**Small six-axis robot arm for testing fingerprint sensors**

**Who needs it and why**
- Sensor laboratories press artificial fingerprints on sensors thousands of times. By hand, force and angle vary.
- They want a bench-top arm that fetches a sample, presses it at a set angle and changes it unattended.

**Work to be done**
- Payload: 1 kg at the tool face, all day.
- Tool pointing straight down: touch sensors from 200 to 550 mm from the turning axis, over ±140°.
- Near sensors stand on the arm's own base, in front of it.
- Tilt a sample ±90° and turn it ±140°.
- Press with 3 to 6 N, with at least 10 mm of give.
- Hold thin, flexible samples of 15 mm and up, to 100 g, by the back only.
- Speed: 60°/s in the three large joints, 90°/s in the wrist.

**Size and place**
- Fixed base with its plugs: within 370 × 350 mm.
- Mass: under 20 kg complete.
- Dry indoor laboratory.
- Standing free over the whole range is wanted. Bolting to the bench is allowed.

**Connections**
- The test cell gives 24 V, 190 W at most, CAN at 250 kbit/s and a two-channel stop loop. No mains in the arm.
- The sensor under test needs 24 V, 0.15 A from the arm.

**Safety and service**
- After a stop, the arm holds its pose and keeps its sample.
- Drives can be adjusted with the arm standing assembled.

**Business**
- 100 a year.
- Mid-priced laboratory equipment: cost matters, but steady work matters more.
- We are a small instrument maker with machining, electronics and assembly. Our suppliers cover sheet metal, castings, forgings, mouldings, printed parts, springs, finishing and circuit boards.

---

**What a pressing cycle asks of each joint**

The worst case is the arm stretched level with 1 kg at the sample. From the shoulder, that lever is 260 mm of upper arm, 308 mm to the wrist centre and 205 mm to the sample: 773 mm, or 7.6 N m. The arm's own weight and a 0.3 s ramp raise this to an estimated 30 N m. Most of the shoulder's work is lifting the arm itself, so mass far out is what I fight.

All-day work means that I count only half of each stepper's holding torque as rated. Rated torque = 0.5 × holding torque × ratio × efficiency.

| Joint | Asked, N m | Rated, N m | Drive |
|---|---|---|---|
| J1 base | 6 | 7.6 | 0.42 N m, 10:1, belt 18:72 |
| J2 shoulder | 30 | 40 | 1.9 N m, 50:1 |
| J3 elbow | 12 | 14.9 | 0.55 N m, 50:1, belt 15:20 |
| J4 roll | 2.6 | 2.6 | 0.12 N m, 27:1, gears 20:40 |
| J5 pitch | 2.6 | 2.6 | 0.12 N m, 27:1, belt 16:32 |
| J6 tool | 0.5, load 50 mm off axis | 1.0 | 0.12 N m, 20:1 |

At full speed the 24 V supply holds J2 to about 35 N m, still above 30. J4 and J5 have no margin at rated current. Their 3.7 N m peak covers short moves only.

**Where the motors go**

| Choice | Taken | Rejected, and why |
|---|---|---|
| Base | Motor beside the axis, belt to a hollow spindle | Motor on the axis: it blocks the Ø16 passage for the wires |
| Shoulder | Geared motor on the axis | Belt: 40 N m on a 64 mm pulley pulls 1,250 N and needs 25 mm of T10 belt. The 151 mm motor also does not fit between cheeks 86 mm apart |
| Elbow | Motor low in the arm, belt to the joint | Motor at the joint: 50:1 alone gives 11.7 N m where 12 is asked, and 0.75 kg moves 162 mm outward, adding 1.2 N m at the shoulder |
| Motor drivers | A board behind each motor | Drivers outside: 20 coil and 4 brake leads would climb the turning base before any sensor lead. Two buses need 16 wires |

The shoulder motor costs room. Its can ends 248 mm to one side of the turning axis and sweeps a radius of about 261 mm above the base.

**Folding up to press close in**

To press straight down near the base, the forearm must fold almost parallel to the upper arm. The links are 42.5 and 40 mm from centre line to edge, so folded centre lines need more than 82.5 mm between them. I set the forearm axis 88 mm off the elbow axis, and the elbow folds to 8° between the links.

With J2 at 97°, J3 at −166° and J5 at −21°, the cup stands upright on the base plate 200 mm from the turning axis. All three angles lie inside their ranges.

**Links that are mostly bearing seats**

The upper arm is two 10 mm plates, 84 mm over both, tied by two webs. At 30 N m the windowed section sees less than 10 MPa, so strength does not set the thickness. The elbow's bearing cups do: each sits 7.5 mm deep in its plate.

- J1 to J3 run in pairs of taper roller bearings, which can be set free of play. A lock nut sets J1; shims under the caps set J2 and J3.
- J4 runs in two ball bearings 40 mm apart. The payload alone loads the rear one with 1 × 9.81 × 406 / 40 = 100 N.
- Every belt pinion and the roll pinion has a second bearing at the free end of its shaft.

The elbow belt pulls 14.9 N m / 31.8 mm, about 490 N with 5% belt loss, against 800 N allowed for 16 mm of steel-corded T10. The pitch belt pulls 180 N, exactly its working limit, and 250 N at peak. It must therefore grow from 9 mm to at least 250 / 20 = 12.5 mm wide, and its life is to be tested. The base belt pulls about 230 N of its 300 N, but about 325 N at peak, so J1's driver must cap the peak at 9.8 N m.

**Holding a thin sample by its back**

A gripper would need the sample's edges. A Ø12 mm suction cup needs only the back. At −50 kPa it holds about 5 N, against 1 N for a 100 g sample. The cup slides on a spring of 0.4 N/mm, from 2.4 N at first touch to 7.2 N after 12 mm. The travel therefore sets the force: 3 N at 1.5 mm, 6 N at 9 mm. Pump and valve ride over the roll motor, and a fine hose runs through the roll shaft and near pivot.

**Wires, and what a stop does**

At J1, J4 and J5 the wires pass along the axis and twist; at J2 and J3 they loop past the spindle. J4 twists 160° over 150 mm and J5 105° over 50 mm: about 1,100 and 2,100° per metre, against 3,500 for loose fine strands.

A stop cuts the motor supply and closes two brakes. Through the gearing they hold 1.3 × 50 = 65 N m at the shoulder and 0.32 × 66.7 = 21 N m at the elbow. J1 is upright and carries no weight. Wrist brakes would add mass that the shoulder has to lift, so the coils there are shorted and the wrist sinks slowly. That misses the brief: the motors of J4 and J5 each need a power-off brake of at least 2.6 / 54 = 0.05 N m, and room for it behind them. The shoulder's 30 N m and the 182 W must then be summed again. J6 has no room for one: a brake there would block the pivot through which its wires enter. Only a load off its axis turns it after a stop, but that too is a miss: it takes a longer wrist with a brake of at least 0.5 / 20 = 0.025 N m, or the buyer must be asked whether such loads occur. The logic supply stays on, and the cup keeps its sample.

**A hundred a year: no tooling**

| Pieces | Material | Process and what it asks |
|---|---|---|
| Links, mounts, housings, caps | Aluminium 6061-T6 | Milled or turned: flat plates, few set-ups |
| Elbow spindle | Aluminium 7075-T6 | Turned, ground seats |
| Other spindles, roll shaft, pivots | Steel C45 | Turned, ground seats |
| Covers, brackets, cradle | PA12 | Sintered: thin walls, deep screw wells |
| Base plate, drum shells | Stainless 304 | Laser cut; shells rolled |
| Boards | FR4 | Etched and populated |

Thirteen different painted covers would need thirteen moulds for 100 sets a year. Sintering needs none.

Geared motors, brakes, bearings, belts, pulleys, gears, pump, valve and cup holder are bought.

**Building it and getting back in**

1. Bolt the drum's base to the plate; lower the deck, with J1's drive, on its posts.
2. Add disc and cheeks, stand the arm frame between them, push the shoulder spindle through, then fit its bearings and drive.
3. Fit elbow block, spindle, bearings, drive and belt.
4. Build wrist, forearm and roll housing as one unit and screw it to the elbow block.
5. Lay the last wires and the arm's hose, then fit covers, tool and the tool's hose.

J1's belt is tensioned through two holes in the disc, which turning the arm brings over the motor's screws. The elbow belt has a push screw and the pitch motor slides in slots, both under covers.

**Check against the brief**

| Target | Verdict |
|---|---|
| 1 kg payload | Met by the torque sums at the tool face, where J4 and J5 are asked 2.6 − 9.81 × 0.111 = 1.5 N m. Not shown out at the sample, with no margin at J4 and J5: the wrist's parts must be weighed, and stronger motors fitted if they ask more than 2.6 N m; heating over a full day to be tested; the cup itself holds only about 5 N |
| Pressing 200 to 550 mm out | Met: about 175 mm to beyond 550 |
| ±140° round the base | Met with the plate bolted down: ±160° |
| Tilt ±90°, turn ±140° | Turn met with the tool straight down: ±155°. Tilt partly missed: ±105° at the joint, but tilting inward from straight down with the wrist centre held still, the tool meets the drum before 40° at 200 mm, and the joint ends at about 55° at 550 mm. Inward, the full 90° needs the forearm at least 75° below level, which leaves the cup at most 260 mm out. The controller's path therefore tilts sideways: with J4 turned 90°, J5 needs 90° of its 105° at any distance. J6 then has to make up 90° less J5's angle at straight down: 90 − 21 = 69° at 200 mm, 90 − 50 = 40° at 550 mm. That leaves it 86° and 115° one way, where 140° is asked; how to reach the rest with J4 and J5 turned the other way is to be worked out |
| 3 to 6 N, 10 mm of give | Met: 6 N is reached at 9 mm, and the cup gives 12 mm in all |
| Samples from 15 mm, to 100 g | Met on flat backs hanging level: a 12 mm cup on 15 mm, 5 N against 1 N; grip on flexible samples to be tested, and on edge at 90° tilt, where friction alone carries them |
| 60 and 90°/s | To be tested |
| Base within 370 × 350 mm | Met: 333 × 310 with plugs |
| Under 20 kg | Not shown: 19.7 kg estimated, 0.3 kg of it for wires and the parts on the boards; the two wrist brakes have to fit into the 0.3 kg that is left. A complete arm must be weighed, and its milled plates lightened if it passes 20 kg |
| Dry indoor use | Met; the joints are not sealed against water |
| Free-standing over the whole range | Missed: unbolted, it stands only with J1 within ±45° with 1 kg, ±120° empty (estimates), so J1's driver must keep it within ±45° until the plate is bolted down. Four M6 anchors hold it over the whole range |
| 24 V, 190 W | To be measured: an estimated 7.6 A at peak, 182 W, leaves 8 W for the two wrist brakes |
| CAN, stop loop, sensor supply | Met, one socket each: CAN at 250 kbit/s, two stop loops, and 24 V fused at 0.3 A for the sensor's 0.15 A |
| Holds pose and sample after a stop | Partly missed: the wrist with 1 kg sinks at about 6°/s, and J6 turns if its load hangs off its axis; the sample stays |
| Adjustable when assembled | Met at J1, and at J3 with its cover off and a ball-ended key, since the belt overhangs two screws slightly; to be tested at J5, where the belt partly hides two motor screws: its edge runs 0.7 mm from their centres and a straight 2 mm key needs 1.2 mm, so they have button heads with a hex socket for a ball-ended key |
| Mid price | Not costed; prices for drives and milled parts are needed first |
| Steady work | Not shown: an endurance run must cover gearboxes, belts and twisting wires |

The tipping comes from placing the plate under the work: its front feet stand 214 mm ahead of the turning axis, the rear ones only 68 mm behind. An unbolted arm that turns too far can fall on someone: as delivered, J1's driver has to hold it within ±45°, except for homing with the arm upright. The model doesn't have that limit yet, only the joint's full ±160°; a label on the plate asks for the four anchor bolts before J1 turns beyond 45°. A tipping test with 1 kg, homing included, must confirm the angle first. The angle sensors sit on the motors and cannot see gearbox play, so placing accuracy at the cup must be measured.

**What still holds up the release**

The brakes of J4 and J5 and the wider pitch belt are not in the model that follows yet. They and the tipping test of J1's limit hold up its release, and so do J6's hold after a stop and the turn that it lacks at full tilt.

design.py (build123d, millimetres) builds the pieces and their assembly, and ends with product, the parts list, where each made piece names the folder of its shop programs. Its other words: bodies: what moves as one, the first standing still; joins: how the copies of a body hold; joints: a tree, each at 0 in the pose drawn; stops: copies that meet at the end of a range; couples: gears, screws, belts and cables; springs: their two ends; order: each copy with the way it comes from, and how far; show: about six seconds of the product at work; yearly: how many are made in a year; spec: the ratings, loads, sizes and flows of such a product; drives: what moves each axis; tools: tool points with their payload; harnesses: wires and cables with their ends, holds and runs, cut to length. Part 1 of 5:

FILE: design.py
"""Desktop six-axis arm of a fingerprint tester: milled aluminium plates, geared steppers, printed white covers."""
import math

from build123d import *


# ---- Axes. In each link's frame x runs along the link, y is its upper side and z points to the far side.
J2_FORWARD, J2_HEIGHT = 45, 215
UPPER_ARM, ELBOW_OFFSET, FOREARM = 260, 88, 295
J2_POSE, J3_POSE, J4_POSE, J5_POSE = 73.7, -150.4, 7, -50.5
J1_RANGE, J2_RANGE, J3_RANGE, J4_RANGE, J5_RANGE, J6_RANGE = (-160, 160), (0, 132), (-172, -12), (-160, 160), (-105, 105), (-155, 155)

# ---- Fits and threads. Screws, set screws and bearing nuts in metal are fitted with medium-strength locking compound.
FIT = 0.04  # comes off the diameter of a spigot
SEAT = 0.012  # goes on the diameter of a bearing's seat, k6
TIGHT = 0.02  # comes off the bore for a pressed cup, N7, and off the width of a key seat, P9
BOND = 0.02  # goes on the bore for a ball bearing, G7: its outer ring slides in on retaining compound and keeps its play
LEAD_IN, BEVEL = 0.5, 0.8
WALL, COVER_GAP = 2, 0.3
PITCH = {2: 0.4, 2.5: 0.45, 3: 0.5, 4: 0.7, 5: 0.8, 6: 1}
CLEARANCE = {2: 2.4, 2.5: 2.9, 3: 3.4, 4: 4.5, 5: 5.5, 6: 6.6}
COUNTERBORE = {2: 4.4, 2.5: 5.2, 3: 6.2, 4: 7.6, 5: 9.5, 6: 11}
DOWEL, DOWEL_LENGTH, SHORT_DOWEL, DOWEL_DRILL = 4, 12, 8, 3.85
MAGNET, MAGNET_HEIGHT, HUB_MAGNET_HEIGHT = 5, 2, 5
STOP_PIN, STOP_DEPTH, OVERTRAVEL = 6, 4, 1  # a pin runs in a groove that ends just beyond the joint's range
STOP_PIN_BORE = DOWEL - TIGHT  # grips the ISO 2338 m6 stop pins of wrist and hub, which have nothing behind them
TAPPING_PILOT = 1.7  # for a 2.2 screw in nylon


def polar(r, angle, centre=(0, 0)):
    return centre[0] + r * math.cos(math.radians(angle)), centre[1] + r * math.sin(math.radians(angle))


def ring(d, count, start=0, centre=(0, 0)):
    return [polar(d / 2, start + 360 * k / count, centre) for k in range(count)]


def grid(us, vs):
    return [(u, v) for u in us for v in vs]


def both(size):
    return -size, size


class Sizes(dict):
    __getattr__ = dict.__getitem__


def belt_stage(**sizes):
    """A timing belt stage, with the pitch radii and the distance of axes that its belt gives."""
    s = Sizes(sizes)
    r, big_r = (n * s.pitch / (2 * math.pi) for n in (s.small, s.big))
    centres = s.teeth * s.pitch / 2
    for _ in range(60):
        lean = math.asin((big_r - r) / centres)
        centres += (s.teeth * s.pitch - 2 * centres * math.cos(lean) - r * (math.pi - 2 * lean) - big_r * (math.pi + 2 * lean)) / 2
    return Sizes(s, r=r, big_r=big_r, centres=round(centres, 2), lean=lean)


# ---- Bought drives: stepper and planetary gearbox, with the gearbox's face on z = 0
BASE_DRIVE = Sizes(name="Base", side=42, stack=40, brake=0, gear_d=42, gear_length=27, ratio=10, pilot=25, screw=3, circle=32, shaft=8, reach=31.5, key=0, flat_end=24, rear=31,
                   bought="NEMA 17 stepper motor 0.42 N m 1.7 A with planetary gearbox 10:1", grams=(140, 50, 215, 65))
SHOULDER_DRIVE = Sizes(name="Shoulder", side=57, stack=76, brake=15, gear_d=57, gear_length=60, ratio=50, pilot=38.1, screw=5, circle=66.67, shaft=14, reach=51, key=5, key_length=40, key_at=29, rear=31,
                       bought="NEMA 23 stepper motor 1.9 N m 2.8 A with planetary gearbox 50:1 and slim power-off brake 1.3 N m 24 V 7 W, 15 long", grams=(560, 283, 760, 250, 190, 20))
ELBOW_DRIVE = Sizes(name="Elbow", side=42, stack=48, brake=14, gear_d=42, gear_length=39, ratio=50, pilot=25, screw=3, circle=32, shaft=12, reach=36, key=4, key_length=25, key_at=16.5, rear=31,
                    bought="NEMA 17 stepper motor 0.55 N m 2.5 A 1.5 mH with planetary gearbox 50:1 and slim power-off brake 0.32 N m 24 V 5 W, 14 long", grams=(190, 92, 280, 85, 90, 10))
WRIST_DRIVE = Sizes(name="Wrist", side=35, stack=28, brake=0, gear_d=36, gear_length=31, ratio=27, pilot=22, screw=3, circle=28, shaft=6, reach=25.5, key=0, flat_end=18, rear=26,
                    bought="NEMA 14 stepper motor 0.12 N m 1 A with planetary gearbox 27:1", grams=(95, 35, 95, 30))
TOOL_DRIVE = Sizes(WRIST_DRIVE, name="Tool", ratio=20, reach=21, flat_end=21, bought="NEMA 14 stepper motor 0.12 N m 1 A with planetary gearbox 20:1")
PILOT_HEIGHT, FACE_THREAD, SHAFT_FLAT = 2, 8, 0.5
KEY_SEAT = {3: 1.8, 4: 2.5, 5: 3, 6: 3.5}  # DIN 6885: depth in the shaft
KEY_WAY = {3: 1.4, 4: 1.8, 5: 2.3, 6: 2.8}  # DIN 6885: depth in the hub
GT3 = dict(form="3GT", made="neoprene with glass cords", pitch=3, land=0.38, back=0.89, depth=1.14)  # working pull 20 N a mm of width
T10 = dict(form="T10", made="polyurethane with steel cords", pitch=10, land=1, back=1, depth=2.5)  # working pull 50 N a mm of width
J1_BELT = belt_stage(**GT3, teeth=81, small=18, big=72, width=15)
J3_BELT = belt_stage(**T10, teeth=50, small=15, big=20, width=16)  # 490 N at rated torque
J5_BELT = belt_stage(**GT3, teeth=106, small=16, big=32, width=9)  # 180 N at rated torque
J4_GEARS = Sizes(module=0.8, small=20, big=40, width=8, backlash=0.06)  # 20 degrees, steel; 120 MPa in a tooth's root at peak torque
TAPER = {32004: (20, 42, 15, 12), 32005: (25, 47, 15, 11.5), 32006: (30, 55, 17, 13)}  # bore, outside, width, width of the cup
BALL = {686: (6, 13, 5), 688: (8, 16, 5), 6802: (15, 24, 5), 6804: (20, 32, 7), 6805: (25, 37, 7), 6901: (12, 24, 6), 6903: (17, 30, 7)}
SEAL = 0.3  # sheet of the Nilos ring that closes the wide end of each taper bearing

# ---- Boards and small fittings
BOARD_THICK, BOARD_HOLE, SPACER = 1.6, 3.2, 3
DRIVER_SIDE, BOARD_CORNER = 39, 3
DRIVER_HOLES = {31: [(15.5, 15.5), (-15.5, -15.5)], 26: [(-13, 13), (13, -13)]}  # diagonals of the NEMA 17 and NEMA 14 hole squares
DRIVER_BOARD = [(x * DRIVER_SIDE / 2, y * DRIVER_SIDE / 2) for x, y in ((1, 1), (-1, 1), (-1, -1), (1, -1))]
POWER_WIDTH, POWER_DEPTH, POWER_HOLES = 56, 42, grid(both(15.5), both(15.5))  # the larger driver board of the two braked joints, on the whole NEMA 17 hole square
BRAKE_SOCKET = 22.7  # beside a corner screw, on the edge of the motor's socket
POWER_BOARD = [(x * POWER_WIDTH / 2, y * POWER_DEPTH / 2) for x, y in ((1, 1), (-1, 1), (-1, -1), (1, -1))]
BASE_BOARD = [(36, -58), (36, -14), (-14, -14), (-14, 20), (-58, 20), (-58, -34), (-24, -34), (-24, -58)]  # an L round the axis of J1, between the posts
BASE_BOARD_SCREWS = [(32, -54), (32, -18), (-18, 16), (-54, 16), (-54, -30), (-20, -54), (-20, -38)]
DUMP = Sizes(at=(-63.8, 8), width=10.4, head=3.2, body=13, thick=3.2, pitch=5.08, lead=0.8, bend=16, rise=8)  # TO-220 resistor of the chopper, from its screw; the base flange is its heat sink
SWITCH, SWITCH_HOLES = (16, 7, 4), grid(both(5), [0])
SADDLE_HEIGHT, SADDLE_FLOOR, STANDOFF = 7, 2, 20
WIRE_HOLE, WIRE_BUSH = 8, (7, 7.9, 10)
CABLE_POST_HEIGHT, CABLE_POST_FOOT, CABLE_TIE, CABLE_POST_SCREWS = 18, 3, 12.5, [(29, 0), (37, 0)]

# ---- Bench plate and base, in the product's frame
FOOT_HEIGHT, BENCH_TOP = 15, 23
BENCH, BENCH_CENTRE, BENCH_CORNER = 310, -73, 5
FEET = grid((BENCH_CENTRE - 141, BENCH_CENTRE + 141), both(141))
FLANGE, FLANGE_TOP, RELIEF, RELIEF_TOP = 155, 33, 103, 24.5
FLANGE_BOLTS = grid(both(65), both(65))
ANCHORS = grid(both(45), both(35))  # M6 under the flange, for bolts and 15 mm sleeves up through the bench
ANCHOR_LABEL, ANCHOR_LABEL_AT = (60, 30, 0.2), (0, -115)  # beside the drum, clear of the sensors in front
DRUM_R, WRAP, WRAP_TOP = 72, 0.8, 132.5
NEAR_WRAP, FAR_WRAP = (172, 186), (358.3, 173.4)  # first angle and sweep of two shells that come off sideways
DRUM_INSIDE, WRAP_PLAY = DRUM_R - WRAP, 0.15
POST_D, POST_ANGLES = 20, (52, 142, 232, 322)
POSTS = [polar(DRUM_INSIDE - WRAP_PLAY - POST_D / 2, a) for a in POST_ANGLES]
WRAP_LOW, WRAP_HIGH, WRAP_LOW_ANGLES, WRAP_HIGH_ANGLES = 42, 124, POST_ANGLES[:3], (45, 135, 225, 315)
HATCH_ANGLE, HATCH_LEVEL, HATCH, HATCH_THICK, HATCH_SCREWS, HATCH_WINDOW = 298, 57, (32, 39), 1.6, both(15), (20, 20)
HATCH_SINK, HATCH_FRAME = 0.5, (26, 36, 5)  # width, height and thickness of the frame behind the wrap
BUTTON_ANGLE, BUTTON_LEVEL, BUTTON_HOLE, BUTTON_TRAVEL, BUTTON_SEAL = 180, 82, 12.2, 1.5, (12, 14, 1)
PANEL_BACK, PANEL_INSIDE, PANEL_FACE, PANEL_HALF, PANEL_TOP = 66, 73, 76, 23, 96
PANEL_SCREWS = grid([71], both(15))
SOCKETS, SOCKET_THREAD, PLUG_END = grid(both(11), (75, 54)), 9, 29
DECK_UNDER, DECK_FLOOR, DECK_TOP, DECK_HOLLOW = 115, 121, 135, 60
STOP_R, STOP_SWEEP, STOP_FLOOR = 66, 163, 128  # groove for the stop screw
J1_DRIVE_ANGLE, J1_BELT_LEVEL, J1_TAKE_UP = 97, 132, 1.5
J1_BRIDGE = Sizes(seat=128, roof=141.5)  # levels of its screws and of its bearing
J1_UPPER_CUP, J1_LOWER_CUP, HOUSING_D, HOUSING_FLAT = 108, 85, 54, 25
HOUSING_SCREWS = [polar(32.5, a) for a in (65, 145, 215, 295)]
J1_FLANGE_TOP, J1_NUT = 128, 63 - SEAL
DISC_UNDER, DISC_CEILING, DISC_TOP = 136, 147, 154
DISC_SCREWS = ring(40, 6, 30)
DISC_SADDLE, DISC_KEY_ANGLE, DISC_KEY_HOLE = (-34, 28), 41, 4.2
J1_SWITCH_R, J1_SWITCH_FLOOR, J1_WIRE_HOLE = 65, 131, (-52, 0)

# ---- Shoulder, in the frame of J2
CHEEK_IN, CHEEK_OUT, CHEEK_BOSS, CHEEK_R = 43, 53, 63, 41
CHEEK_FOOT, CHEEK_BACK = DISC_TOP - J2_HEIGHT, -2 * J2_FORWARD - 0.5
CHEEK_MIDDLE, CHEEK_SCREWS, CHEEK_DOWELS = 48, (-24, 0, 24), both(12)  # from the axis of J1
LABEL_RECESS, LABEL_HOLES = (-70.5, -19, -60, -25.5), grid((-68, -21.5), (-57.5, -28))
INDEX_HOLE = polar(36.5, 105)
SHOULDER_CAP = Sizes(d=60, circle=52, screw=3, start=30)
ELBOW_CAP = Sizes(d=57, circle=50, screw=2.5, start=0)
CAP_THICK, CUP_PROUD, CUP_SHIM = 8, 4.5, 0.5  # the shim is picked in steps of 0.05 until the bearings run without play
CAP_RECESS, CAP_RELIEF, ABUTMENT = CUP_PROUD + CUP_SHIM, CUP_PROUD + 2, 37  # the cage of a 32004 X needs this room
J2_FLANGE_TOP, J2_FAR_CUP, J2_MOUNT_TOP, J2_MOUNT_D = 48.5 - SEAL, 65.5, 73, 78
J2_ABUTMENT, J2_CAGE_ROOM = 48, 3  # DIN 5418: shoulder for the cup of a 32006 X, and room for its cage
J2_FLANGE_SCREWS, J2_FLANGE_DOWEL = ring(44, 6), [polar(21, 30)]
J2_MOUNT_SCREWS, J2_WIRE_HOLE, J2_GROOVE_END = ring(67.6, 4), polar(34, -106), (-11, -50)
J2_MOUNT_DOWELS = [polar(33.8, a) for a in (112, 338)]
J2_KEY_START, J2_SPINDLE_END, J2_SET_LEVEL, J2_SET_ANGLES = 22, 64, 26.5, both(120)
J2_STOP, J3_STOP = Sizes(r=34, angle=202, length=24), Sizes(r=26.5, angle=30, length=14)  # pins in the far cheek and the far arm plate
CAN_END, CAN_SCREW_LEVEL, CAN_SCREW_ANGLES = 248, 68, (22, 158, 292)

# ---- Upper arm
ARM_IN, ARM_OUT, ARM_HALF, ARM_TOP_R = 32, 42, 42.5, 39.5
WEB_FROM, WEB_TO, WEB_MIDDLE, WEB_THICK, WEB_GROOVE, WEB_SCREWS = 48, 214, 34, 6, 1.5, (56, 130, 194)
WEB_SADDLES = (58, 160)
ARM_COVER_FROM, ARM_COVER_TO, ARM_COVER_HALF, ARM_COVER_HIGH, ARM_COVER_LOW, ARM_COVER_RAMP = 42.5, 228, 40, 70, 52, (120, 165)  # its height leaves 3.5 over the parts of the elbow's board
ARM_COVER_SCREWS, ARM_COVER_SEAT = grid((66.5, 142, 204), both(35)), 2
BELT_COVER_TOP, BELT_COVER_SCREWS = 87, grid((66.5, 172), both(35))
J3_MOTOR = UPPER_ARM - J3_BELT.centres
J3_GEAR_FACE, J3_MOUNT_TOP, J3_MOUNT_SEAT, J3_BELT_LEVEL, J3_TAKE_UP = 47, 51, 46.5, 67, 4
J3_MOUNT_SCREWS = grid((J3_MOTOR - 17, J3_MOTOR + 17), both(27))
J3_MOUNT_HALF, TENSIONER, TENSIONER_HALF = 25, J3_MOTOR + 35, 5.5
TENSIONER_SCREWS = grid([TENSIONER], both(9))
J3_MOUNT_WIDE, J3_BRIDGE = 35, Sizes(roof=76, seat=79, top=83, half=10, inside=26.5)
J3_BRIDGE_SCREWS = grid((J3_MOTOR - 5, J3_MOTOR + 5), both(31))
J3_KEYS, J3_SPINDLE_END = (-23.5, 23.5, J3_BELT_LEVEL), J3_BELT_LEVEL + 9

# ---- Elbow block in the frame of J3; roll housing about the axis of J4
BLOCK_HALF, BLOCK_NOSE, BLOCK_TOP, BLOCK_REAR, BLOCK_FRONT = 31, 32, 52, -45, 39.5
BLOCK_SLOT, BLOCK_SLOT_TOP, BLOCK_FLOOR, TIE_BAR = 16, 26, 34, (-17, -11)
BED_UNDER, BED_FLOOR, BED_TOP, BED_HALF, BED_REAR = BLOCK_TOP - ELBOW_OFFSET, -32.5, -22, 33.5, -43
BED_SCREWS, BED_DOWELS = grid((-18, 20.5), both(26)), grid([30], both(26))
ROLL_EARS, ROLL_REAR, ROLL_FRONT, ROLL_HALF = 35, 51, 78, 27.5
ROLL_NOSE, ROLL_NOSE_D = 98, 45  # it reaches into the forearm, and sets the bearings 40 apart
ROLL_BLOCK_SCREWS, J4_MOUNT_SCREWS = grid((45, 72), [-27.5]), grid((-17, -8), both(23.5))
MOUNT_THICK, J4_GEAR_LEVEL, J4_NUT, J4_KEY = 4, 46, 37, 47.5
J4_MOTOR = (-J4_GEARS.module * (J4_GEARS.small + J4_GEARS.big) / 2, 0)
ROLL_LINER = (10, 11.9, 70)  # keeps wires and hose off the steel
J4_STOP_R, J4_SWITCH_R = 28.5, 28  # two screw heads in the gap behind the ring meet at 170 degrees each way
PUMP = Sizes(y=20, z=6, rear=-24, head=7, front=28, motor_d=24.4, head_d=27, ports=5.5, tabs=8)  # lies along x over the roll motor
VALVE = Sizes(z=-17.5, rear=-8, front=18, width=15, height=10)
BARB, TAB, VALVE_SCREWS = 6, 3, [(VALVE.rear + 4, VALVE.z - 4.5), (VALVE.front - 4, VALVE.z + 4.5)]
CRADLE_SCREWS, CRADLE_FOOT, CRADLE_CLAMP, CRADLE_LUG = grid((-4, 11), [28]), 3.5, (3.5, 24.5), 4
CRADLE_HORN = Sizes(end=-18, tie=-13, y=3, z=-7, side=4)  # the wires are tied to it before they enter the roll shaft
ROLL_COVER_R, ROLL_COVER_REAR, ROLL_COVER_TAPER, ROLL_COLLAR, SKIRT_HALF = 44, -52, 3.5, 80, 36.5
ROLL_COVER_NOSE, SKIRT_BLEND, SKIRT_EDGE, CHIN = 8, 8, 1.8, 1.2
ROLL_COVER_SCREWS = grid((-11, 25, 64), [-27.5])

# ---- Forearm, about the axis of J4
RING_D, RING_FROM, RING_TO = 80, 81, 86
ROOT_SEAT, ROOT_FLOOR, ROOT_END, ROOT_HALF, ROOT_LUG, ROOT_SCREWS = 104, 110, 122, 26, 9, ring(36, 4, 45)
FORK_IN, FORK_OUT, FORK_HALF, FORK_REAR = 29, 35, 32, 90
FORK_SCREWS, FORK_DOWELS = grid((101, 117), both(18)), grid([109], both(21))
BRACE_AT, BRACE_THICK, BRACE_HALF = 218, 8, 14
BRACE_SCREWS = grid([BRACE_AT], both(10))
J5_MOTOR, J5_BELT_LEVEL, J5_TAKE_UP = FOREARM - J5_BELT.centres, 43, 3
J5_SET_LEVEL, J5_HUB_END, J5_SET_ANGLES = 52.5, 56, (0, 90)  # the pitch pulley's hub lies outside the belt
J5_BRIDGE = Sizes(seat=48, roof=48.5, inside=9.8)
J5_STOP = Sizes(r=22, sweep=108)  # a pin in the far wrist cheek, and its groove in the fork
FORK_SADDLE, FORK_TIE, HOSE_SADDLE, HOSE_TIE = (130, 0), 250, (140, 21), (236, -11.5)
SIDE_COVER_HALF, SIDE_COVER_TOP, FAR_COVER_TOP, SIDE_COVER_STEP, BOSS_TOP = 33, 43, 59.5, (224, 234), 45
SIDE_COVER_SCREWS, SIDE_COVER_SEAT = grid((113, 178.5, 243), both(27)), 37.5
SIDE_COVER_WELL, SIDE_COVER_HOLE = 5.8, 3.1  # room round the pan head, and ISO 273 coarse: the long printed covers stray from the plates' tapped holes
BELLY_EDGE, BELLY_CROWN, BELLY_END = 36.5, 40, 228
BELLY_SCREWS, BELLY_SEAT = (107.5, 169), 35.5
BELLY_END_R, BUFFER, BUFFER_ANGLE = 28, (3, 10, 6), -15

# ---- Wrist and tool, in the frame of J5
WRIST_IN, WRIST_OUT, WRIST_HALF, WRIST_BACK, WRIST_FRONT, FRONT_HALF = 20.5, 25.5, 29, 75, 84, 23.5
FRONT_SCREWS, J6_MOUNT_SCREWS = grid([79.5], both(15.5)), grid(both(19.5), both(12))
FRONT_DOWELS, FRONT_DOWEL_PROUD, J6_MOUNT_DOWELS = grid([79.5], both(9.5)), 2.5, grid(both(19.5), [0])
J6_STOP = Sizes(r=15.5, sweep=160, height=1.7)  # a pin in the hub's back, and a lug on the wrist's front
PIVOT_FLANGE, PIVOT_FLANGE_TOP, PIVOT_SPIGOT, PIVOT_SCREWS, STAY = 33, 28, 14, ring(25.2, 3), (-22, 0)
PIVOT_BORE, PIVOT_BUSH = 11, (10, 10.9, 13)  # the bush keeps the wrist's wires and hose off the steel
SIDE_PLATE_HALF, SIDE_PLATE_START, SIDE_PLATE_END, SIDE_PLATE_TOP, SIDE_PLATE_SCREWS = 26.5, 18, 77, 28, grid((30, 51), both(19))
WRIST_COVER_EDGE, WRIST_COVER_TOP, WRIST_COVER_FLAT = 32.5, 40, 12
WRIST_COVER_SCREWS, WRIST_COVER_SEAT = (14, 63), 31
FIN_SCREWS, AIR_PORT = grid([40], both(6)), (68, -20)
HUB_D, HUB_BACK, HUB_FACE, HUB_RECESS, HUB_SET_LEVEL = 38, 86, 94, 12, 89.5
TOOL_SCREWS = grid(both(10), both(10))
BRACKET_HEAD, BRACKET_FOOT, BRACKET_END, BRACKET_HALF, BRACKET_SPINE = 100.5, 152, 160, 16, (13.5, 19.5)
SPRING_FROM, SPRING_TO, STEM_END, CUP_END, STROKE = 162, 187, 194, 205, 12

# ---- Turned outlines: radius, place along the axis, and the chamfer of that corner
POST_OUTLINE = [(0, FLANGE_TOP), (POST_D / 2, FLANGE_TOP, LEAD_IN), (POST_D / 2, DECK_UNDER, LEAD_IN), (0, DECK_UNDER)]
DECK_OUTLINE = [(HOUSING_D / 2, DECK_UNDER, LEAD_IN), (DRUM_INSIDE - WRAP_PLAY, DECK_UNDER, 1), (DRUM_INSIDE - WRAP_PLAY, WRAP_TOP + 0.2), (DRUM_R, WRAP_TOP + 0.2), (DRUM_R, DECK_TOP, LEAD_IN),
                (DECK_HOLLOW, DECK_TOP), (DECK_HOLLOW, DECK_FLOOR), (HOUSING_D / 2, DECK_FLOOR)]
DISC_OUTLINE = [(12.5, DISC_CEILING, LEAD_IN), (DECK_HOLLOW, DISC_CEILING), (DECK_HOLLOW, DISC_UNDER, LEAD_IN), (DRUM_R, DISC_UNDER, LEAD_IN), (DRUM_R, DISC_TOP, 1), (12.5, DISC_TOP, LEAD_IN)]
J1_CUP_R = (TAPER[32005][1] - TIGHT) / 2
HOUSING_OUTLINE = [(J1_CUP_R, 73, LEAD_IN), (HOUSING_D / 2, 73, LEAD_IN), (HOUSING_D / 2, 107), (37.5, 107, LEAD_IN), (37.5, DECK_UNDER, LEAD_IN), (HOUSING_D / 2 - 0.06, DECK_UNDER),
                   (HOUSING_D / 2 - 0.06, DECK_FLOOR, LEAD_IN), (J1_CUP_R, DECK_FLOOR, LEAD_IN), (J1_CUP_R, J1_UPPER_CUP), (20, J1_UPPER_CUP), (20, J1_LOWER_CUP), (J1_CUP_R, J1_LOWER_CUP)]
J1_SPINDLE_OUTLINE = [(8, 61, 1), (12.5, 61, 1), (12.5, 72), (12.5 + SEAT / 2, 73), (12.5 + SEAT / 2, 123 + SEAL), (27, 123 + SEAL, LEAD_IN), (27, J1_FLANGE_TOP, LEAD_IN),
                      (12.5 - FIT / 2, J1_FLANGE_TOP), (12.5 - FIT / 2, 153, LEAD_IN), (8, 153, 1)]
J1_THREAD = Sizes(d=25, pitch=1.5, start=61, end=71, relief=3)  # for a KM5 lock nut
J2_SPINDLE_OUTLINE = [(5, -57, LEAD_IN), (10 + SEAT / 2, -57, 1), (10 + SEAT / 2, SEAL - 42.5), (12.5 - FIT / 2, SEAL - 42.5, LEAD_IN), (12.5 - FIT / 2, ARM_OUT), (27, ARM_OUT, LEAD_IN), (27, J2_FLANGE_TOP),
                      (15 + SEAT / 2, J2_FLANGE_TOP), (15 + SEAT / 2, J2_SPINDLE_END, 1), (7, J2_SPINDLE_END, LEAD_IN), (7, J2_KEY_START - 4), (5, J2_KEY_START - 4)]
J3_SPINDLE_OUTLINE = [(0, -46), (10 + SEAT / 2, -46, 1), (10 + SEAT / 2, 47), (10 - FIT / 4, 48), (10 - FIT / 4, J3_SPINDLE_END, 1), (0, J3_SPINDLE_END)]
J3_BORE = 20.02  # slides over the bearing seats
ROLL_SHOULDER = ROLL_REAR + BALL[6804][2]
ROLL_SHAFT_OUTLINE = [(6, 36, LEAD_IN), (10, 36, 0.8), (10, ROLL_SHOULDER), (11.5, ROLL_SHOULDER), (11.5, ROLL_NOSE - 8), (12.5 + SEAT / 2, ROLL_NOSE - 8, LEAD_IN), (12.5 + SEAT / 2, ROLL_NOSE),
                      (14, ROLL_NOSE), (14, ROLL_NOSE + 1), (22 - FIT / 2, ROLL_NOSE + 1, LEAD_IN), (22 - FIT / 2, ROOT_SEAT, LEAD_IN), (6, ROOT_SEAT, LEAD_IN)]
J4_THREAD = Sizes(d=20, pitch=1, start=36, end=41.5, relief=2)  # the nut clamps gear and rear inner ring against the shoulder, not through the balls
PIVOT_COMMON = [((PIVOT_SPIGOT - FIT) / 2, 21, LEAD_IN), ((PIVOT_SPIGOT - FIT) / 2, WRIST_OUT), (PIVOT_FLANGE / 2, WRIST_OUT), (PIVOT_FLANGE / 2, PIVOT_FLANGE_TOP), (8.5, PIVOT_FLANGE_TOP), (8.5, FORK_IN),
                (7.5 + SEAT / 2, FORK_IN)]
NEAR_PIVOT_OUTLINE = [(PIVOT_BORE / 2, 21, 0.3), *PIVOT_COMMON, (7.5 + SEAT / 2, 34, LEAD_IN), (PIVOT_BORE / 2, 34, LEAD_IN)]
FAR_PIVOT_OUTLINE = [(0, 21), *PIVOT_COMMON, (7.5 + SEAT / 2, 37, LEAD_IN), (5 - FIT / 4, 37), (5 - FIT / 4, J5_HUB_END, LEAD_IN), (0, J5_HUB_END)]
STAY_OUTLINE = [(0, -WRIST_IN), (4, -WRIST_IN, LEAD_IN), (4, WRIST_IN, LEAD_IN), (0, WRIST_IN)]
HUB_OUTLINE = [(3, WRIST_BACK + 0.5, LEAD_IN), (8.5 + SEAT / 2, WRIST_BACK + 0.5, LEAD_IN), (8.5 + SEAT / 2, WRIST_BACK + 7), (10, WRIST_BACK + 7), (10, HUB_BACK), (HUB_D / 2, HUB_BACK, LEAD_IN), (HUB_D / 2, HUB_FACE, LEAD_IN),
               (HUB_RECESS / 2, HUB_FACE, 0.3), (HUB_RECESS / 2, HUB_FACE - 2), (3, HUB_FACE - 2)]


def cap_outline(cap, bore=0):
    """A cap presses through its shim on the cup of a 32004 bearing, and stands clear of its cone."""
    return [(bore / 2, CAP_RELIEF), (ABUTMENT / 2, CAP_RELIEF), (ABUTMENT / 2, CAP_RECESS), (21.05, CAP_RECESS), (21.05, 0, 0.3), (cap.d / 2, 0), (cap.d / 2, CAP_THICK, LEAD_IN), (bore / 2, CAP_THICK)]


WORLD, FLIP, ALONG = Location(), Rot(180, 0, 0), Rot(0, 90, 0)
SHOULDER = Location(Plane((-J2_FORWARD, 0, J2_HEIGHT), x_dir=(-1, 0, 0), z_dir=(0, 1, 0)))
ARM = SHOULDER * Rot(0, 0, J2_POSE)
ARM_END = ARM * Pos(UPPER_ARM, 0, 0)
ELBOW = ARM_END * Rot(0, 0, J3_POSE)
ROLL = ELBOW * Pos(0, ELBOW_OFFSET, 0)
FORE = ROLL * Rot(J4_POSE, 0, 0)
FORE_END = FORE * Pos(FOREARM, 0, 0)
WRIST = FORE_END * Rot(0, 0, J5_POSE)
TOOL = WRIST * ALONG
J1_SIDE = Rot(0, 0, J1_DRIVE_ANGLE)

# ---- Homing switches in their link's frame, leads toward +y, and the pockets of their magnets
# Each magnet meets its switch at the upper end of the range, so the search has one way only: J3 first and then J2, which both lift the tool, then the wrist, and J1 last, with the arm upright.
J1_SWITCH = Pos(-J1_SWITCH_R, 0, J1_SWITCH_FLOOR) * Rot(0, 0, -90)
J2_SWITCH = Rot(0, 0, -40) * Pos(0, -47, CHEEK_IN) * FLIP
J3_SWITCH = Pos(222.5, 0, -ARM_IN) * Rot(0, 0, 90)
J4_SWITCH = Pos(ROLL_FRONT - 6, J4_SWITCH_R, 0) * ALONG
J5_SWITCH = Pos(274, 12, -32) * Rot(0, 0, -90) * FLIP
J6_SWITCH = Pos(WRIST_FRONT - 5, -20, 0) * ALONG * Rot(0, 0, 180)
J1_MAGNET = Rot(0, 0, -J1_RANGE[1]) * Pos(-J1_SWITCH_R, 0, DISC_UNDER) * FLIP
J2_MAGNET = Rot(0, 0, 230 - J2_RANGE[1]) * Pos(CHEEK_R, 0, 37) * ALONG
J3_MAGNET = Rot(0, 0, 180 - J3_RANGE[1]) * Pos(BLOCK_NOSE, 0, -26) * ALONG
J4_MAGNET = Rot(-J4_RANGE[1], 0, 0) * Pos(RING_FROM, J4_SWITCH_R, 0) * Rot(0, -90, 0)
J5_MAGNET = Pos(*polar(24, 150 - J5_RANGE[1]), -WRIST_OUT) * FLIP
J6_MAGNET = Pos(*polar(J6_STOP.r, 270 - J6_RANGE[1]), HUB_BACK) * FLIP

CUT, KEEP = Mode.SUBTRACT, Mode.INTERSECT


# ---- Sketches
def outline(corners):
    """A face from corners (u, v), or (u, v, radius) where they are rounded."""
    with BuildSketch() as sketch:
        Polygon(*[c[:2] for c in corners], align=None)
        for u, v, radius in (c for c in corners if len(c) > 2 and c[2]):
            fillet(sketch.vertices().sort_by_distance((u, v, 0))[0], radius)
    return sketch.face()


def rectangle(u0, u1, v0, v1, radius=0):
    return outline([(u0, v0, radius), (u1, v0, radius), (u1, v1, radius), (u0, v1, radius)])


def band(circles):
    """The face inside a band drawn anticlockwise round circles (u, v, radius); radius 0 is a corner, a negative one a hollow."""
    runs = []
    for (u, v, r), (u2, v2, r2) in zip(circles, circles[1:] + circles[:1]):
        out = math.degrees(math.atan2(v2 - v, u2 - u) - math.acos((r - r2) / math.hypot(u2 - u, v2 - v)))
        runs.append((Vector(polar(r, out, (u, v))), Vector(polar(r2, out, (u2, v2)))))
    with BuildSketch() as sketch:
        with BuildLine():
            for (start, end), (following, _) in zip(runs, runs[1:] + runs[:1]):
                Line(start, end)
                if (following - end).length > 1e-6:
                    TangentArc(end, following, tangent=end - start)
        make_face()
    return sketch.face()


def slot(start, end, width):
    return band([(*start, width / 2), (*end, width / 2)])


def chamfered(corners):
    """The corners of a turned outline, with its chamfers drawn out."""
    points = []
    for before, corner, after in zip(corners[-1:] + corners[:-1], corners, corners[1:] + corners[:1]):
        here = Vector(corner[:2])
        points += [tuple(here + (Vector(other[:2]) - here).normalized() * corner[2])[:2] for other in (before, after)] if len(corner) > 2 else [corner]
    return points


# ---- Features, each added to the part that is being built
def prism(face, start, end, axis="Z", mode=Mode.ADD):
    """Extrudes a face along an axis; u and v are the other two axes in the order x, y, z."""
    low = min(start, end)
    plane = {"X": Plane.YZ.offset(low), "Y": Plane.XZ.offset(-low), "Z": Plane.XY.offset(low)}[axis]
    return extrude(plane * face, abs(end - start), dir=[float(axis == a) for a in "XYZ"], mode=mode)


def rod(d, start, end, at=((0, 0),), axis="Z", mode=Mode.ADD):
    for centre in at:
        prism(Pos(*centre) * Face(Wire.make_circle(d / 2)), start, end, axis, mode)


def turned(corners, mode=Mode.ADD):
    return revolve(Plane.XZ * outline(chamfered(corners)), Axis.Z, mode=mode)


def spots(way, level, points):
    """Places on a face that looks along way ("+Z", "-X"), with their z out of the face."""
    k = "XYZ".index(way[1])
    return [Location(Plane((*p[:k], level, *p[k:]), z_dir=[float(way[0] + "1") * (i == k) for i in range(3)])) for p in points]


def around(r, level, angles):
    """Places on a cylinder about z, with their z pointing outward."""
    return [Rot(0, 0, a) * Pos(r, 0, level) * ALONG for a in angles]


def facing(side, axis="Z"):
    return ("+" if side > 0 else "-") + axis


def both_faces(half, points, axis="Z"):
    return spots("-" + axis, -half, points) + spots("+" + axis, half, points)


def sunk(places, depth):
    return [place * Pos(0, 0, -depth) for place in places]


def holes(places, steps, above=0):
    """Cuts a stepped hole at each place; steps are (diameter, depth)."""
    corners = [(0, above), *([(steps[0][0] / 2, above)] if above else []), *[(d / 2, -depth) for d, depth in steps]]
    tool = turned(corners + ([(0, corners[-1][1])] if corners[-1][0] else []), Mode.PRIVATE)
    with Locations(*places):
        add(tool, mode=CUT)


def drill_point(d, depth):
    return [(d, depth), (0, depth + d / 2 * math.tan(math.radians(20)))]


def tapped(places, d, depth, blind=True):
    core = d - PITCH[d]
    holes(places, [(d, 0), (d, depth), *([(core, depth), *drill_point(core, depth + 2 * PITCH[d])] if blind else [])])


def drilled(places, d, depth):
    holes(places, [(d, 0), (d, depth)])


def counterbored(places, d, depth, sink, above=0):
    holes(places, [(COUNTERBORE[d], 0), (COUNTERBORE[d], sink), (CLEARANCE[d], sink), (CLEARANCE[d], depth)], above)


def countersunk(places, d, depth):
    """For an ISO 10642 head."""
    holes(places, [(2.24 * d, 0), (CLEARANCE[d], (2.24 * d - CLEARANCE[d]) / 2), (CLEARANCE[d], depth)])


def seat(places, d, depth):
    holes(places, [(d + 2 * LEAD_IN, 0), (d, LEAD_IN), (d, depth)])


def housing_bore(number):
    return round(BALL[number][1] + BOND if number in BALL else TAPER[number][1] - TIGHT, 3)


def bearing_seat(places, number):
    seat(places, housing_bore(number), BALL[number][2])


def dowel_holes(places, depth):
    holes(places, [(DOWEL + 0.6, 0), (DOWEL, 0.3), (DOWEL, depth), (DOWEL_DRILL, depth), *drill_point(DOWEL_DRILL, depth + 1)])


def magnet_pocket(place, height=MAGNET_HEIGHT):
    holes([place], [(MAGNET + 0.1, height + 0.3)], LEAD_IN)


def stop_groove(r, first, last, floor, top, pin=STOP_PIN, centre=(0, 0)):
    with BuildSketch(mode=Mode.PRIVATE) as groove:
        SlotArc(Edge.make_three_point_arc(*[(*polar(r, a, centre), 0) for a in (first, (first + last) / 2, last)]), pin + 1)
    prism(groove.face(), floor, top, mode=CUT)


def pin_groove(pin, limits, face):
    stop_groove(pin.r, pin.angle - limits[1] - OVERTRAVEL, pin.angle - limits[0] + OVERTRAVEL, face - STOP_DEPTH, face)


def switch_holes(place):
    return [place * Pos(*p) for p in SWITCH_HOLES]


def key_seat(d, width, length, middle):
    prism(slot((0, middle - (length - width) / 2), (0, middle + (length - width) / 2), width - TIGHT), d / 2 - KEY_SEAT[width], d, "X", CUT)


def keyway(d, width, start, end):
    prism(rectangle(0, d / 2 + KEY_WAY[width], *both(width / 2)), start, end, mode=CUT)


def take_up_slots(points, width, travel, start, end, angle=0):
    """Slots in which a drive slides to tension its belt."""
    for p in points:
        prism(slot(polar(-travel / 2, angle, p), polar(travel / 2, angle, p), width), start, end, mode=CUT)


# ---- Base
def make_bench_plate():
    with BuildPart() as plate:
        prism(rectangle(BENCH_CENTRE - BENCH / 2, BENCH_CENTRE + BENCH / 2, *both(BENCH / 2), BENCH_CORNER), FOOT_HEIGHT, BENCH_TOP)
        tapped(spots("+Z", BENCH_TOP, FEET), 4, BENCH_TOP - FOOT_HEIGHT, blind=False)
        tapped(spots("+Z", BENCH_TOP, FLANGE_BOLTS + ANCHORS), 6, BENCH_TOP - FOOT_HEIGHT, blind=False)
    return plate.part


def make_base_flange():
    with BuildPart() as flange:
        prism(rectangle(*both(FLANGE / 2), *both(FLANGE / 2), 16), BENCH_TOP, FLANGE_TOP)
        chamfer(flange.edges().group_by(Axis.Z)[-1], BEVEL)
        prism(rectangle(*both(RELIEF / 2), *both(FLANGE)), BENCH_TOP, RELIEF_TOP, mode=CUT)
        prism(rectangle(*both(FLANGE), *both(RELIEF / 2)), BENCH_TOP, RELIEF_TOP, mode=CUT)  # it stands on four corner pads
        drilled(spots("+Z", FLANGE_TOP, FLANGE_BOLTS), CLEARANCE[6], FLANGE_TOP - BENCH_TOP)
        thick = FLANGE_TOP - RELIEF_TOP
        countersunk(spots("-Z", RELIEF_TOP, POSTS), 6, thick)
        countersunk(spots("-Z", RELIEF_TOP, PANEL_SCREWS), 4, thick)
        tapped(spots("+Z", FLANGE_TOP, [*BASE_BOARD_SCREWS, *CABLE_POST_SCREWS, DUMP.at]), 3, thick, blind=False)
        drilled([J1_SIDE * Pos(J1_BELT.centres + x, -y, FLANGE_TOP) for x, y in DRIVER_HOLES[BASE_DRIVE.rear]], CLEARANCE[6], thick)  # ways to the screws of the J1 driver board
    return flange.part


def make_post():
    with BuildPart() as post:
        turned(POST_OUTLINE)
        tapped(spots("+Z", DECK_UNDER, [(0, 0)]) + spots("-Z", FLANGE_TOP, [(0, 0)]), 6, 14)
        tapped(around(POST_D / 2, WRAP_LOW, [0]), 3, 5)
    return post.part


def wrap_angle(width):
    """Half the angle that an opening of this width takes of the wrap."""
    return math.degrees(math.asin(width / 2 / DRUM_INSIDE))


# Openings of the wrap: angle, height, and the diameter, or the width and the top
WRAP_HOLES = ([(a, WRAP_LOW, CLEARANCE[3]) for a in WRAP_LOW_ANGLES] + [(a, WRAP_HIGH, CLEARANCE[3]) for a in WRAP_HIGH_ANGLES]
              + [(HATCH_ANGLE, HATCH_LEVEL + z, CLEARANCE[2.5]) for z in HATCH_SCREWS] + [(BUTTON_ANGLE, BUTTON_LEVEL, BUTTON_HOLE)])
WRAP_WINDOWS = [(0, FLANGE_TOP - 1, 2 * PANEL_HALF + 0.6, PANEL_TOP + 0.3), (HATCH_ANGLE, HATCH_LEVEL - HATCH_WINDOW[1] / 2, HATCH_WINDOW[0], HATCH_LEVEL + HATCH_WINDOW[1] / 2)]


def wrap_shell(first, sweep):
    with BuildPart() as wrap:
        revolve(Rot(0, 0, first) * (Plane.XZ * rectangle(DRUM_INSIDE, DRUM_R, FLANGE_TOP, WRAP_TOP)), Axis.Z, sweep)
        for angle, level, d in WRAP_HOLES:
            drilled(around(DRUM_R + 1, level, [angle]), d, 4)
        for angle, low, width, high in WRAP_WINDOWS:
            revolve(Rot(0, 0, angle - wrap_angle(width)) * (Plane.XZ * rectangle(DRUM_INSIDE - 1, DRUM_R + 1, low, high)), Axis.Z, 2 * wrap_angle(width), mode=CUT)
    return wrap.part


def make_drum_wrap():
    return wrap_shell(*NEAR_WRAP)


def make_far_drum_wrap():
    return wrap_shell(*FAR_WRAP)


def make_hatch_frame():  # gives the hatch's screws their thread
    width, height, thick = HATCH_FRAME
    with BuildPart() as frame:
        prism(rectangle(*both(width / 2), *both(height / 2), 6), 0, 2 * DRUM_R, "X")
        rod(2 * DRUM_INSIDE, *both(height), mode=KEEP)
        rod(2 * (DRUM_INSIDE - thick), *both(height), mode=CUT)
        prism(rectangle(*both(HATCH_WINDOW[0] / 2), *both(HATCH_WINDOW[1] / 2), 1), 0, 2 * DRUM_R, "X", CUT)
        rod(TAPPING_PILOT, 0, 2 * DRUM_R, grid([0], HATCH_SCREWS), "X", CUT)
    return frame.part


def make_hatch():
    with BuildPart() as hatch:
        prism(rectangle(*both(HATCH[0] / 2), *both(HATCH[1] / 2), 3), 0, 2 * DRUM_R, "X")
        rod(2 * (DRUM_R + HATCH_THICK), *both(HATCH[1]), mode=KEEP)
        rod(2 * DRUM_R, *both(HATCH[1]), mode=CUT)
        counterbored(spots("+X", DRUM_R + HATCH_THICK, grid([0], HATCH_SCREWS)), 2, 2 * HATCH_THICK, HATCH_SINK, 1)
    return hatch.part


def make_connector_block():
    with BuildPart() as block:
        prism(rectangle(*both(PANEL_HALF), FLANGE_TOP, PANEL_TOP, 1), PANEL_BACK, PANEL_FACE, "X")
        chamfer(block.edges().group_by(Axis.X)[-1], BEVEL)
        prism(rectangle(*both(PANEL_HALF - 3), FLANGE_TOP + 13, PANEL_TOP - 8, 5), PANEL_BACK, PANEL_INSIDE, "X", CUT)
        drilled(spots("+X", PANEL_FACE, SOCKETS), SOCKET_THREAD + 0.2, PANEL_FACE - PANEL_INSIDE)
        tapped(spots("-Z", FLANGE_TOP, PANEL_SCREWS), 4, 9)
    return block.part


J1_MOTOR, J1_PILOT_FLOOR = polar(J1_BELT.centres, J1_DRIVE_ANGLE), DECK_UNDER + PILOT_HEIGHT + 0.2
J1_MOTOR_SCREWS = ring(BASE_DRIVE.circle, 4, J1_DRIVE_ANGLE - 45, J1_MOTOR)  # the first two also hold the bridge


def make_deck():
    with BuildPart() as deck:  # only its lip shows between wrap and disc
        turned(DECK_OUTLINE)
        stop_groove(STOP_R, *both(STOP_SWEEP), STOP_FLOOR, DECK_TOP)
        for angle, post in zip(POST_ANGLES, POSTS):
            prism(slot(polar(DECK_HOLLOW - 6, angle), post, 12), DECK_FLOOR, DECK_TOP, mode=CUT)
        prism(J1_SIDE * band([(J1_BELT.centres + u, v, 4.5) for u, v in ((0, -17), (12, -11.5), (12, 11.5), (0, 17))]), DECK_FLOOR, DECK_TOP, mode=CUT)  # room for the bridge, open to the stop's groove
        thick = DECK_FLOOR - DECK_UNDER
        drilled(spots("+Z", DECK_FLOOR, POSTS), CLEARANCE[6], thick)
        countersunk([J1_SIDE * p for p in spots("+Z", DECK_FLOOR, HOUSING_SCREWS)], 4, thick)
        take_up_slots([J1_MOTOR], BASE_DRIVE.pilot + 0.2, J1_TAKE_UP, DECK_UNDER, J1_PILOT_FLOOR, J1_DRIVE_ANGLE)
        take_up_slots([J1_MOTOR], PULLEYS["Base pinion"].flange + 0.4, J1_TAKE_UP, DECK_UNDER, DECK_FLOOR, J1_DRIVE_ANGLE)
        take_up_slots(J1_MOTOR_SCREWS, CLEARANCE[3], J1_TAKE_UP, DECK_UNDER, DECK_FLOOR, J1_DRIVE_ANGLE)
        prism(rectangle(-J1_SWITCH_R - 4.5, -DECK_HOLLOW + 6, *both(10.5), 3.5), J1_SWITCH_FLOOR, DECK_TOP, mode=CUT)
        tapped(switch_holes(J1_SWITCH), 2, 5)
        seat(spots("+Z", DECK_FLOOR, [J1_WIRE_HOLE]), WIRE_HOLE, thick)
        tapped(around(DRUM_INSIDE, WRAP_HIGH, WRAP_HIGH_ANGLES), 3, 5)
    return deck.part

def make_base_bridge():  # carries the free end of the pinion's shaft, and slides with the gearbox
    screws, top = ring(BASE_DRIVE.circle, 4, -45)[:2], J1_BRIDGE.roof + BALL[688][2]
    with BuildPart() as bridge:
        prism(band([(0, 0, 10.5), (2, -16, 3), *[(*screw, 3.3) for screw in screws], (2, 16, 3)]), DECK_FLOOR, top)
        prism(band([(0, 0, 11.3), (-J1_BELT.centres, 0, J1_BELT.big_r + 2.5)]), DECK_FLOOR, J1_BRIDGE.roof, mode=CUT)
        step = [(8, 25), (8, 8, 5), (10.8, 3.4, 5)]  # it ducks under the disc's rim
        prism(outline([*step, *[(u, -v, *r) for u, v, *r in step[::-1]], (25, -25), (25, 25)]), J1_BRIDGE.seat, top, mode=CUT)
        bearing_seat(spots("+Z", top, [(0, 0)]), 688)
        drilled(spots("+Z", J1_BRIDGE.seat, screws), CLEARANCE[3], J1_BRIDGE.seat - DECK_FLOOR)
    return bridge.part


def make_bearing_housing():
    with BuildPart() as housing:
        turned(HOUSING_OUTLINE)
        prism(rectangle(HOUSING_FLAT, HOUSING_D, *both(HOUSING_D)), 0, DECK_UNDER + LEAD_IN, mode=CUT)  # room for the motor
        tapped(spots("+Z", DECK_UNDER, HOUSING_SCREWS), 4, 8, blind=False)
    return housing.part


def make_base_spindle():
    with BuildPart() as spindle:
        turned(J1_SPINDLE_OUTLINE)
        thread_relief(J1_THREAD)
        tapped(spots("+Z", J1_FLANGE_TOP, DISC_SCREWS), 4, 5, blind=False)
    return spindle.part


def relief_radius(thread):
    return thread.d / 2 - 0.8 * thread.pitch


def thread_relief(thread):
    revolve(Plane.XZ * rectangle(relief_radius(thread), thread.d, thread.end, thread.end + thread.relief), Axis.Z, mode=CUT)


def make_cable_post():  # the wires are tied to it on the axis of J1
    with BuildPart() as post:
        prism(rectangle(12, 41, *both(4.5), 2), 0, CABLE_POST_FOOT)
        prism(outline([(12, 0), (24, 0), (24, CABLE_POST_FOOT), (10, CABLE_POST_HEIGHT), (2, CABLE_POST_HEIGHT, 1), (2, 7, 1), (8, 6)]), *both(2.5), "Y")
        prism(rectangle(5, 7.5, CABLE_TIE - 2.5, CABLE_TIE + 2.5), *both(3), "Y", CUT)
        drilled(spots("+Z", CABLE_POST_FOOT, CABLE_POST_SCREWS), CLEARANCE[3], CABLE_POST_FOOT)
    return post.part


# ---- Turret
CHEEK_FOOT_SCREWS, CHEEK_FOOT_DOWELS = grid(CHEEK_SCREWS, both(CHEEK_MIDDLE)), grid(CHEEK_DOWELS, both(CHEEK_MIDDLE))
DISC_DOWEL_DEPTH = 4.5
# Turning J1 brings these over the screws of its motor, so that the belt is tensioned in place
DISC_KEY_HOLES = spots("+Z", DISC_TOP, [polar(math.hypot(*screw), DISC_KEY_ANGLE) for screw in J1_MOTOR_SCREWS[1:3]])


def make_disc(key_holes=True):
    thick = DISC_TOP - DISC_CEILING
    with BuildPart() as disc:
        turned(DISC_OUTLINE)  # hollow beneath for the belt
        countersunk(spots("+Z", DISC_TOP, DISC_SCREWS), 4, thick)
        countersunk(spots("-Z", DISC_CEILING, CHEEK_FOOT_SCREWS), 5, thick)
        dowel_holes(spots("+Z", DISC_TOP, CHEEK_FOOT_DOWELS), DISC_DOWEL_DEPTH)
        tapped(spots("+Z", DISC_TOP, [(STOP_R, 0)]), 6, DISC_TOP - DISC_UNDER, blind=False)
        tapped(spots("+Z", DISC_TOP, [*CABLE_POST_SCREWS, DISC_SADDLE]), 3, thick, blind=False)
        if key_holes:
            drilled(DISC_KEY_HOLES, DISC_KEY_HOLE, DISC_TOP - DISC_UNDER)
        magnet_pocket(J1_MAGNET)
    return disc.part


def cheek_foot(side, xs):
    return spots("-Y", CHEEK_FOOT, [(x - J2_FORWARD, side * CHEEK_MIDDLE) for x in xs])


def cheek_blank(side):
    prism(band([(0, 0, CHEEK_R), (-50.5, -44, 39.5), (CHEEK_BACK, CHEEK_FOOT, 0), (0.5, CHEEK_FOOT, 0), (12.5, -55.5, -12)]), side * CHEEK_IN, side * CHEEK_OUT)
    tapped(cheek_foot(side, CHEEK_SCREWS), 5, 11)
    dowel_holes(cheek_foot(side, CHEEK_DOWELS), 8)


def cap_screws(cap, centre=(0, 0)):
    return ring(cap.circle, 6, cap.start, centre)


def make_near_cheek():
    with BuildPart() as cheek:
        cheek_blank(-1)
        seat(spots("-Z", -CHEEK_OUT, [(0, 0)]), TAPER[32004][1], CHEEK_OUT - CHEEK_IN)
        tapped(spots("-Z", -CHEEK_OUT, cap_screws(SHOULDER_CAP)), SHOULDER_CAP.screw, CHEEK_OUT - CHEEK_IN, blind=False)
        prism(rectangle(*LABEL_RECESS, 2), -CHEEK_OUT, 0.4 - CHEEK_OUT, mode=CUT)  # recess and rivet holes for a rating plate
        holes(spots("-Z", -CHEEK_OUT, [*LABEL_HOLES, INDEX_HOLE]), [(1.8, 0), *drill_point(1.8, 1.6)])
    return cheek.part


def make_far_cheek():
    with BuildPart() as cheek:
        cheek_blank(1)
        rod(2 * CHEEK_R, CHEEK_OUT, CHEEK_BOSS)
        seat(spots("+Z", CHEEK_BOSS, [(0, 0)]), housing_bore(32006), CHEEK_BOSS - CHEEK_IN)
        tapped(spots("+Z", CHEEK_BOSS, J2_MOUNT_SCREWS), 4, 12)
        dowel_holes(spots("+Z", CHEEK_BOSS, J2_MOUNT_DOWELS), DOWEL_LENGTH / 2)
        prism(slot(J2_WIRE_HOLE, J2_GROOVE_END, 9), CHEEK_IN, CHEEK_IN + 7, mode=CUT)  # the wires pass under the arm here
        drilled(spots("+Z", CHEEK_BOSS, [J2_WIRE_HOLE]), WIRE_HOLE, CHEEK_BOSS - CHEEK_IN)
        seat(spots("+Z", CHEEK_BOSS, [polar(J2_STOP.r, J2_STOP.angle)]), STOP_PIN, CHEEK_BOSS - CHEEK_IN)
        tapped(switch_holes(J2_SWITCH), 2, 5)
    return cheek.part


def bearing_cap(cap, bore=0):
    with BuildPart() as part:
        turned(cap_outline(cap, bore))
        counterbored(spots("+Z", CAP_THICK, cap_screws(cap)), cap.screw, CAP_THICK, cap.screw)
    return part.part


def make_shoulder_cap():
    return bearing_cap(SHOULDER_CAP)


def make_elbow_cap():
    return bearing_cap(ELBOW_CAP)


RETAINER_BORE = 20.3  # a gap seal that keeps the grease off the belt


def make_elbow_retainer():
    return bearing_cap(ELBOW_CAP, RETAINER_BORE)


def make_shoulder_mount():
    thick = J2_MOUNT_TOP - CHEEK_BOSS
    with BuildPart() as mount:
        rod(J2_MOUNT_D, CHEEK_BOSS, J2_MOUNT_TOP)
        seat(spots("+Z", J2_MOUNT_TOP, [(0, 0)]), SHOULDER_DRIVE.pilot, thick)  # NEMA 23 pilot and hole square
        seat(spots("-Z", CHEEK_BOSS, [(0, 0)]), TAPER[32006][1], J2_FAR_CUP - CHEEK_BOSS)
        rod(J2_ABUTMENT, CHEEK_BOSS, J2_FAR_CUP + J2_CAGE_ROOM, mode=CUT)
        counterbored(spots("-Z", CHEEK_BOSS, ring(SHOULDER_DRIVE.circle, 4, 45)), 5, thick, 5.5)
        counterbored(spots("+Z", J2_MOUNT_TOP, J2_MOUNT_SCREWS), 4, thick, 4)
        seat(spots("-Z", CHEEK_BOSS, J2_MOUNT_DOWELS), DOWEL, thick)
        drilled(spots("+Z", J2_MOUNT_TOP, [J2_WIRE_HOLE]), WIRE_HOLE, thick)
        tapped(around(J2_MOUNT_D / 2, CAN_SCREW_LEVEL, CAN_SCREW_ANGLES), 2.5, 7)
    return mount.part


def make_motor_can():
    with BuildPart() as can:
        revolve(Plane.XZ * outline([(J2_MOUNT_D / 2 + 0.1, CHEEK_BOSS), (CHEEK_R, CHEEK_BOSS), (CHEEK_R, CAN_END, 6), (0, CAN_END), (0, CAN_END - WALL), (J2_MOUNT_D / 2 + 0.1, CAN_END - WALL, 4)]), Axis.Z)
        drilled(around(CHEEK_R + 1, CAN_SCREW_LEVEL, CAN_SCREW_ANGLES), CLEARANCE[2.5], 5)
        for y in range(-18, 19, 6):  # vents
            prism(slot((-20, y), (20, y), 2.5), CAN_END - 2 * WALL, CAN_END, mode=CUT)
        for z in range(144, 201, 8):
            prism(slot((-12, z), (12, z), 3), *both(CHEEK_R + 1), "X", CUT)
    return can.part


# ---- Upper arm
def arm_plate_blank(side):
    out, thick = facing(side), ARM_OUT - ARM_IN
    prism(band([(0, 0, CHEEK_R), (228, 40 - ARM_HALF, 40), (UPPER_ARM, 0, ARM_TOP_R), (228, ARM_HALF - 40, 40)]), side * ARM_IN, side * ARM_OUT)
    seat(spots("+Z", max(side * ARM_IN, side * ARM_OUT), [(0, 0)]), 25, thick)
    seat(spots(out, side * ARM_OUT, [(UPPER_ARM, 0)]), TAPER[32004][1], thick)
    tapped(spots(out, side * ARM_OUT, cap_screws(ELBOW_CAP, (UPPER_ARM, 0))), ELBOW_CAP.screw, thick, blind=False)
    for y in both(WEB_MIDDLE):  # grooves that locate the webs
        prism(slot((WEB_FROM, y), (WEB_TO, y), WEB_THICK + 0.1), side * ARM_IN, side * (ARM_IN + WEB_GROOVE), mode=CUT)
    countersunk(spots(out, side * ARM_OUT, grid(WEB_SCREWS, both(WEB_MIDDLE))), 3, thick)


def make_near_arm_plate():
    with BuildPart() as plate:
        arm_plate_blank(-1)
        prism(outline([(56, -20, 8), (90, -29, 20), (212, -29, 8), (212, 29, 8), (90, 29, 20), (56, 20, 8)]), -ARM_IN, -ARM_OUT, mode=CUT)  # window under the cover
        prism(rectangle(20, 50, *both(26), 8), -ARM_IN, -ARM_IN - 7, mode=CUT)
        tapped(spots("-Z", -ARM_OUT, ARM_COVER_SCREWS), 2.5, ARM_OUT - ARM_IN, blind=False)
        tapped(switch_holes(J3_SWITCH), 2, 5)
    return plate.part


def make_far_arm_plate():
    with BuildPart() as plate:
        arm_plate_blank(1)
        prism(rectangle(J3_MOTOR - J3_MOUNT_HALF, J3_MOTOR + J3_MOUNT_HALF, *both(22), 6.5), ARM_IN, ARM_OUT, mode=CUT)
        prism(rectangle(146, 220, *both(27), 8), ARM_IN, ARM_OUT, mode=CUT)
        prism(rectangle(31, 66, *both(26), 8), ARM_IN, ARM_IN + 7, mode=CUT)
        tapped(spots("+Z", ARM_OUT, J2_FLANGE_SCREWS + J3_MOUNT_SCREWS + TENSIONER_SCREWS), 4, ARM_OUT - ARM_IN, blind=False)
        seat(spots("+Z", ARM_OUT, J2_FLANGE_DOWEL), DOWEL, ARM_OUT - ARM_IN)
        tapped(spots("+Z", ARM_OUT, BELT_COVER_SCREWS), 2.5, ARM_OUT - ARM_IN, blind=False)
        pin_groove(J2_STOP, J2_RANGE, ARM_OUT)
        seat(spots("+Z", ARM_OUT, [polar(J3_STOP.r, J3_STOP.angle, (UPPER_ARM, 0))]), STOP_PIN, ARM_OUT - ARM_IN)
        magnet_pocket(J2_MAGNET)
    return plate.part


def make_arm_web():
    half = ARM_IN + WEB_GROOVE
    with BuildPart() as web:
        prism(rectangle(WEB_FROM, WEB_TO, *both(half)), *both(WEB_THICK / 2), "Y")
        for start, end in ((WEB_SADDLES[0] + 10, WEB_SADDLES[1] - 10), (WEB_SADDLES[1] + 10, WEB_TO - 5)):
            prism(rectangle(start, end, *both(21), 7), -0.5, WEB_THICK, "Y", CUT)
        tapped(both_faces(half, grid(WEB_SCREWS, [0])), 3, 9)
        tapped(spots("+Y", WEB_THICK / 2, grid(WEB_SADDLES, [0])), 3, WEB_THICK, blind=False)
    return web.part
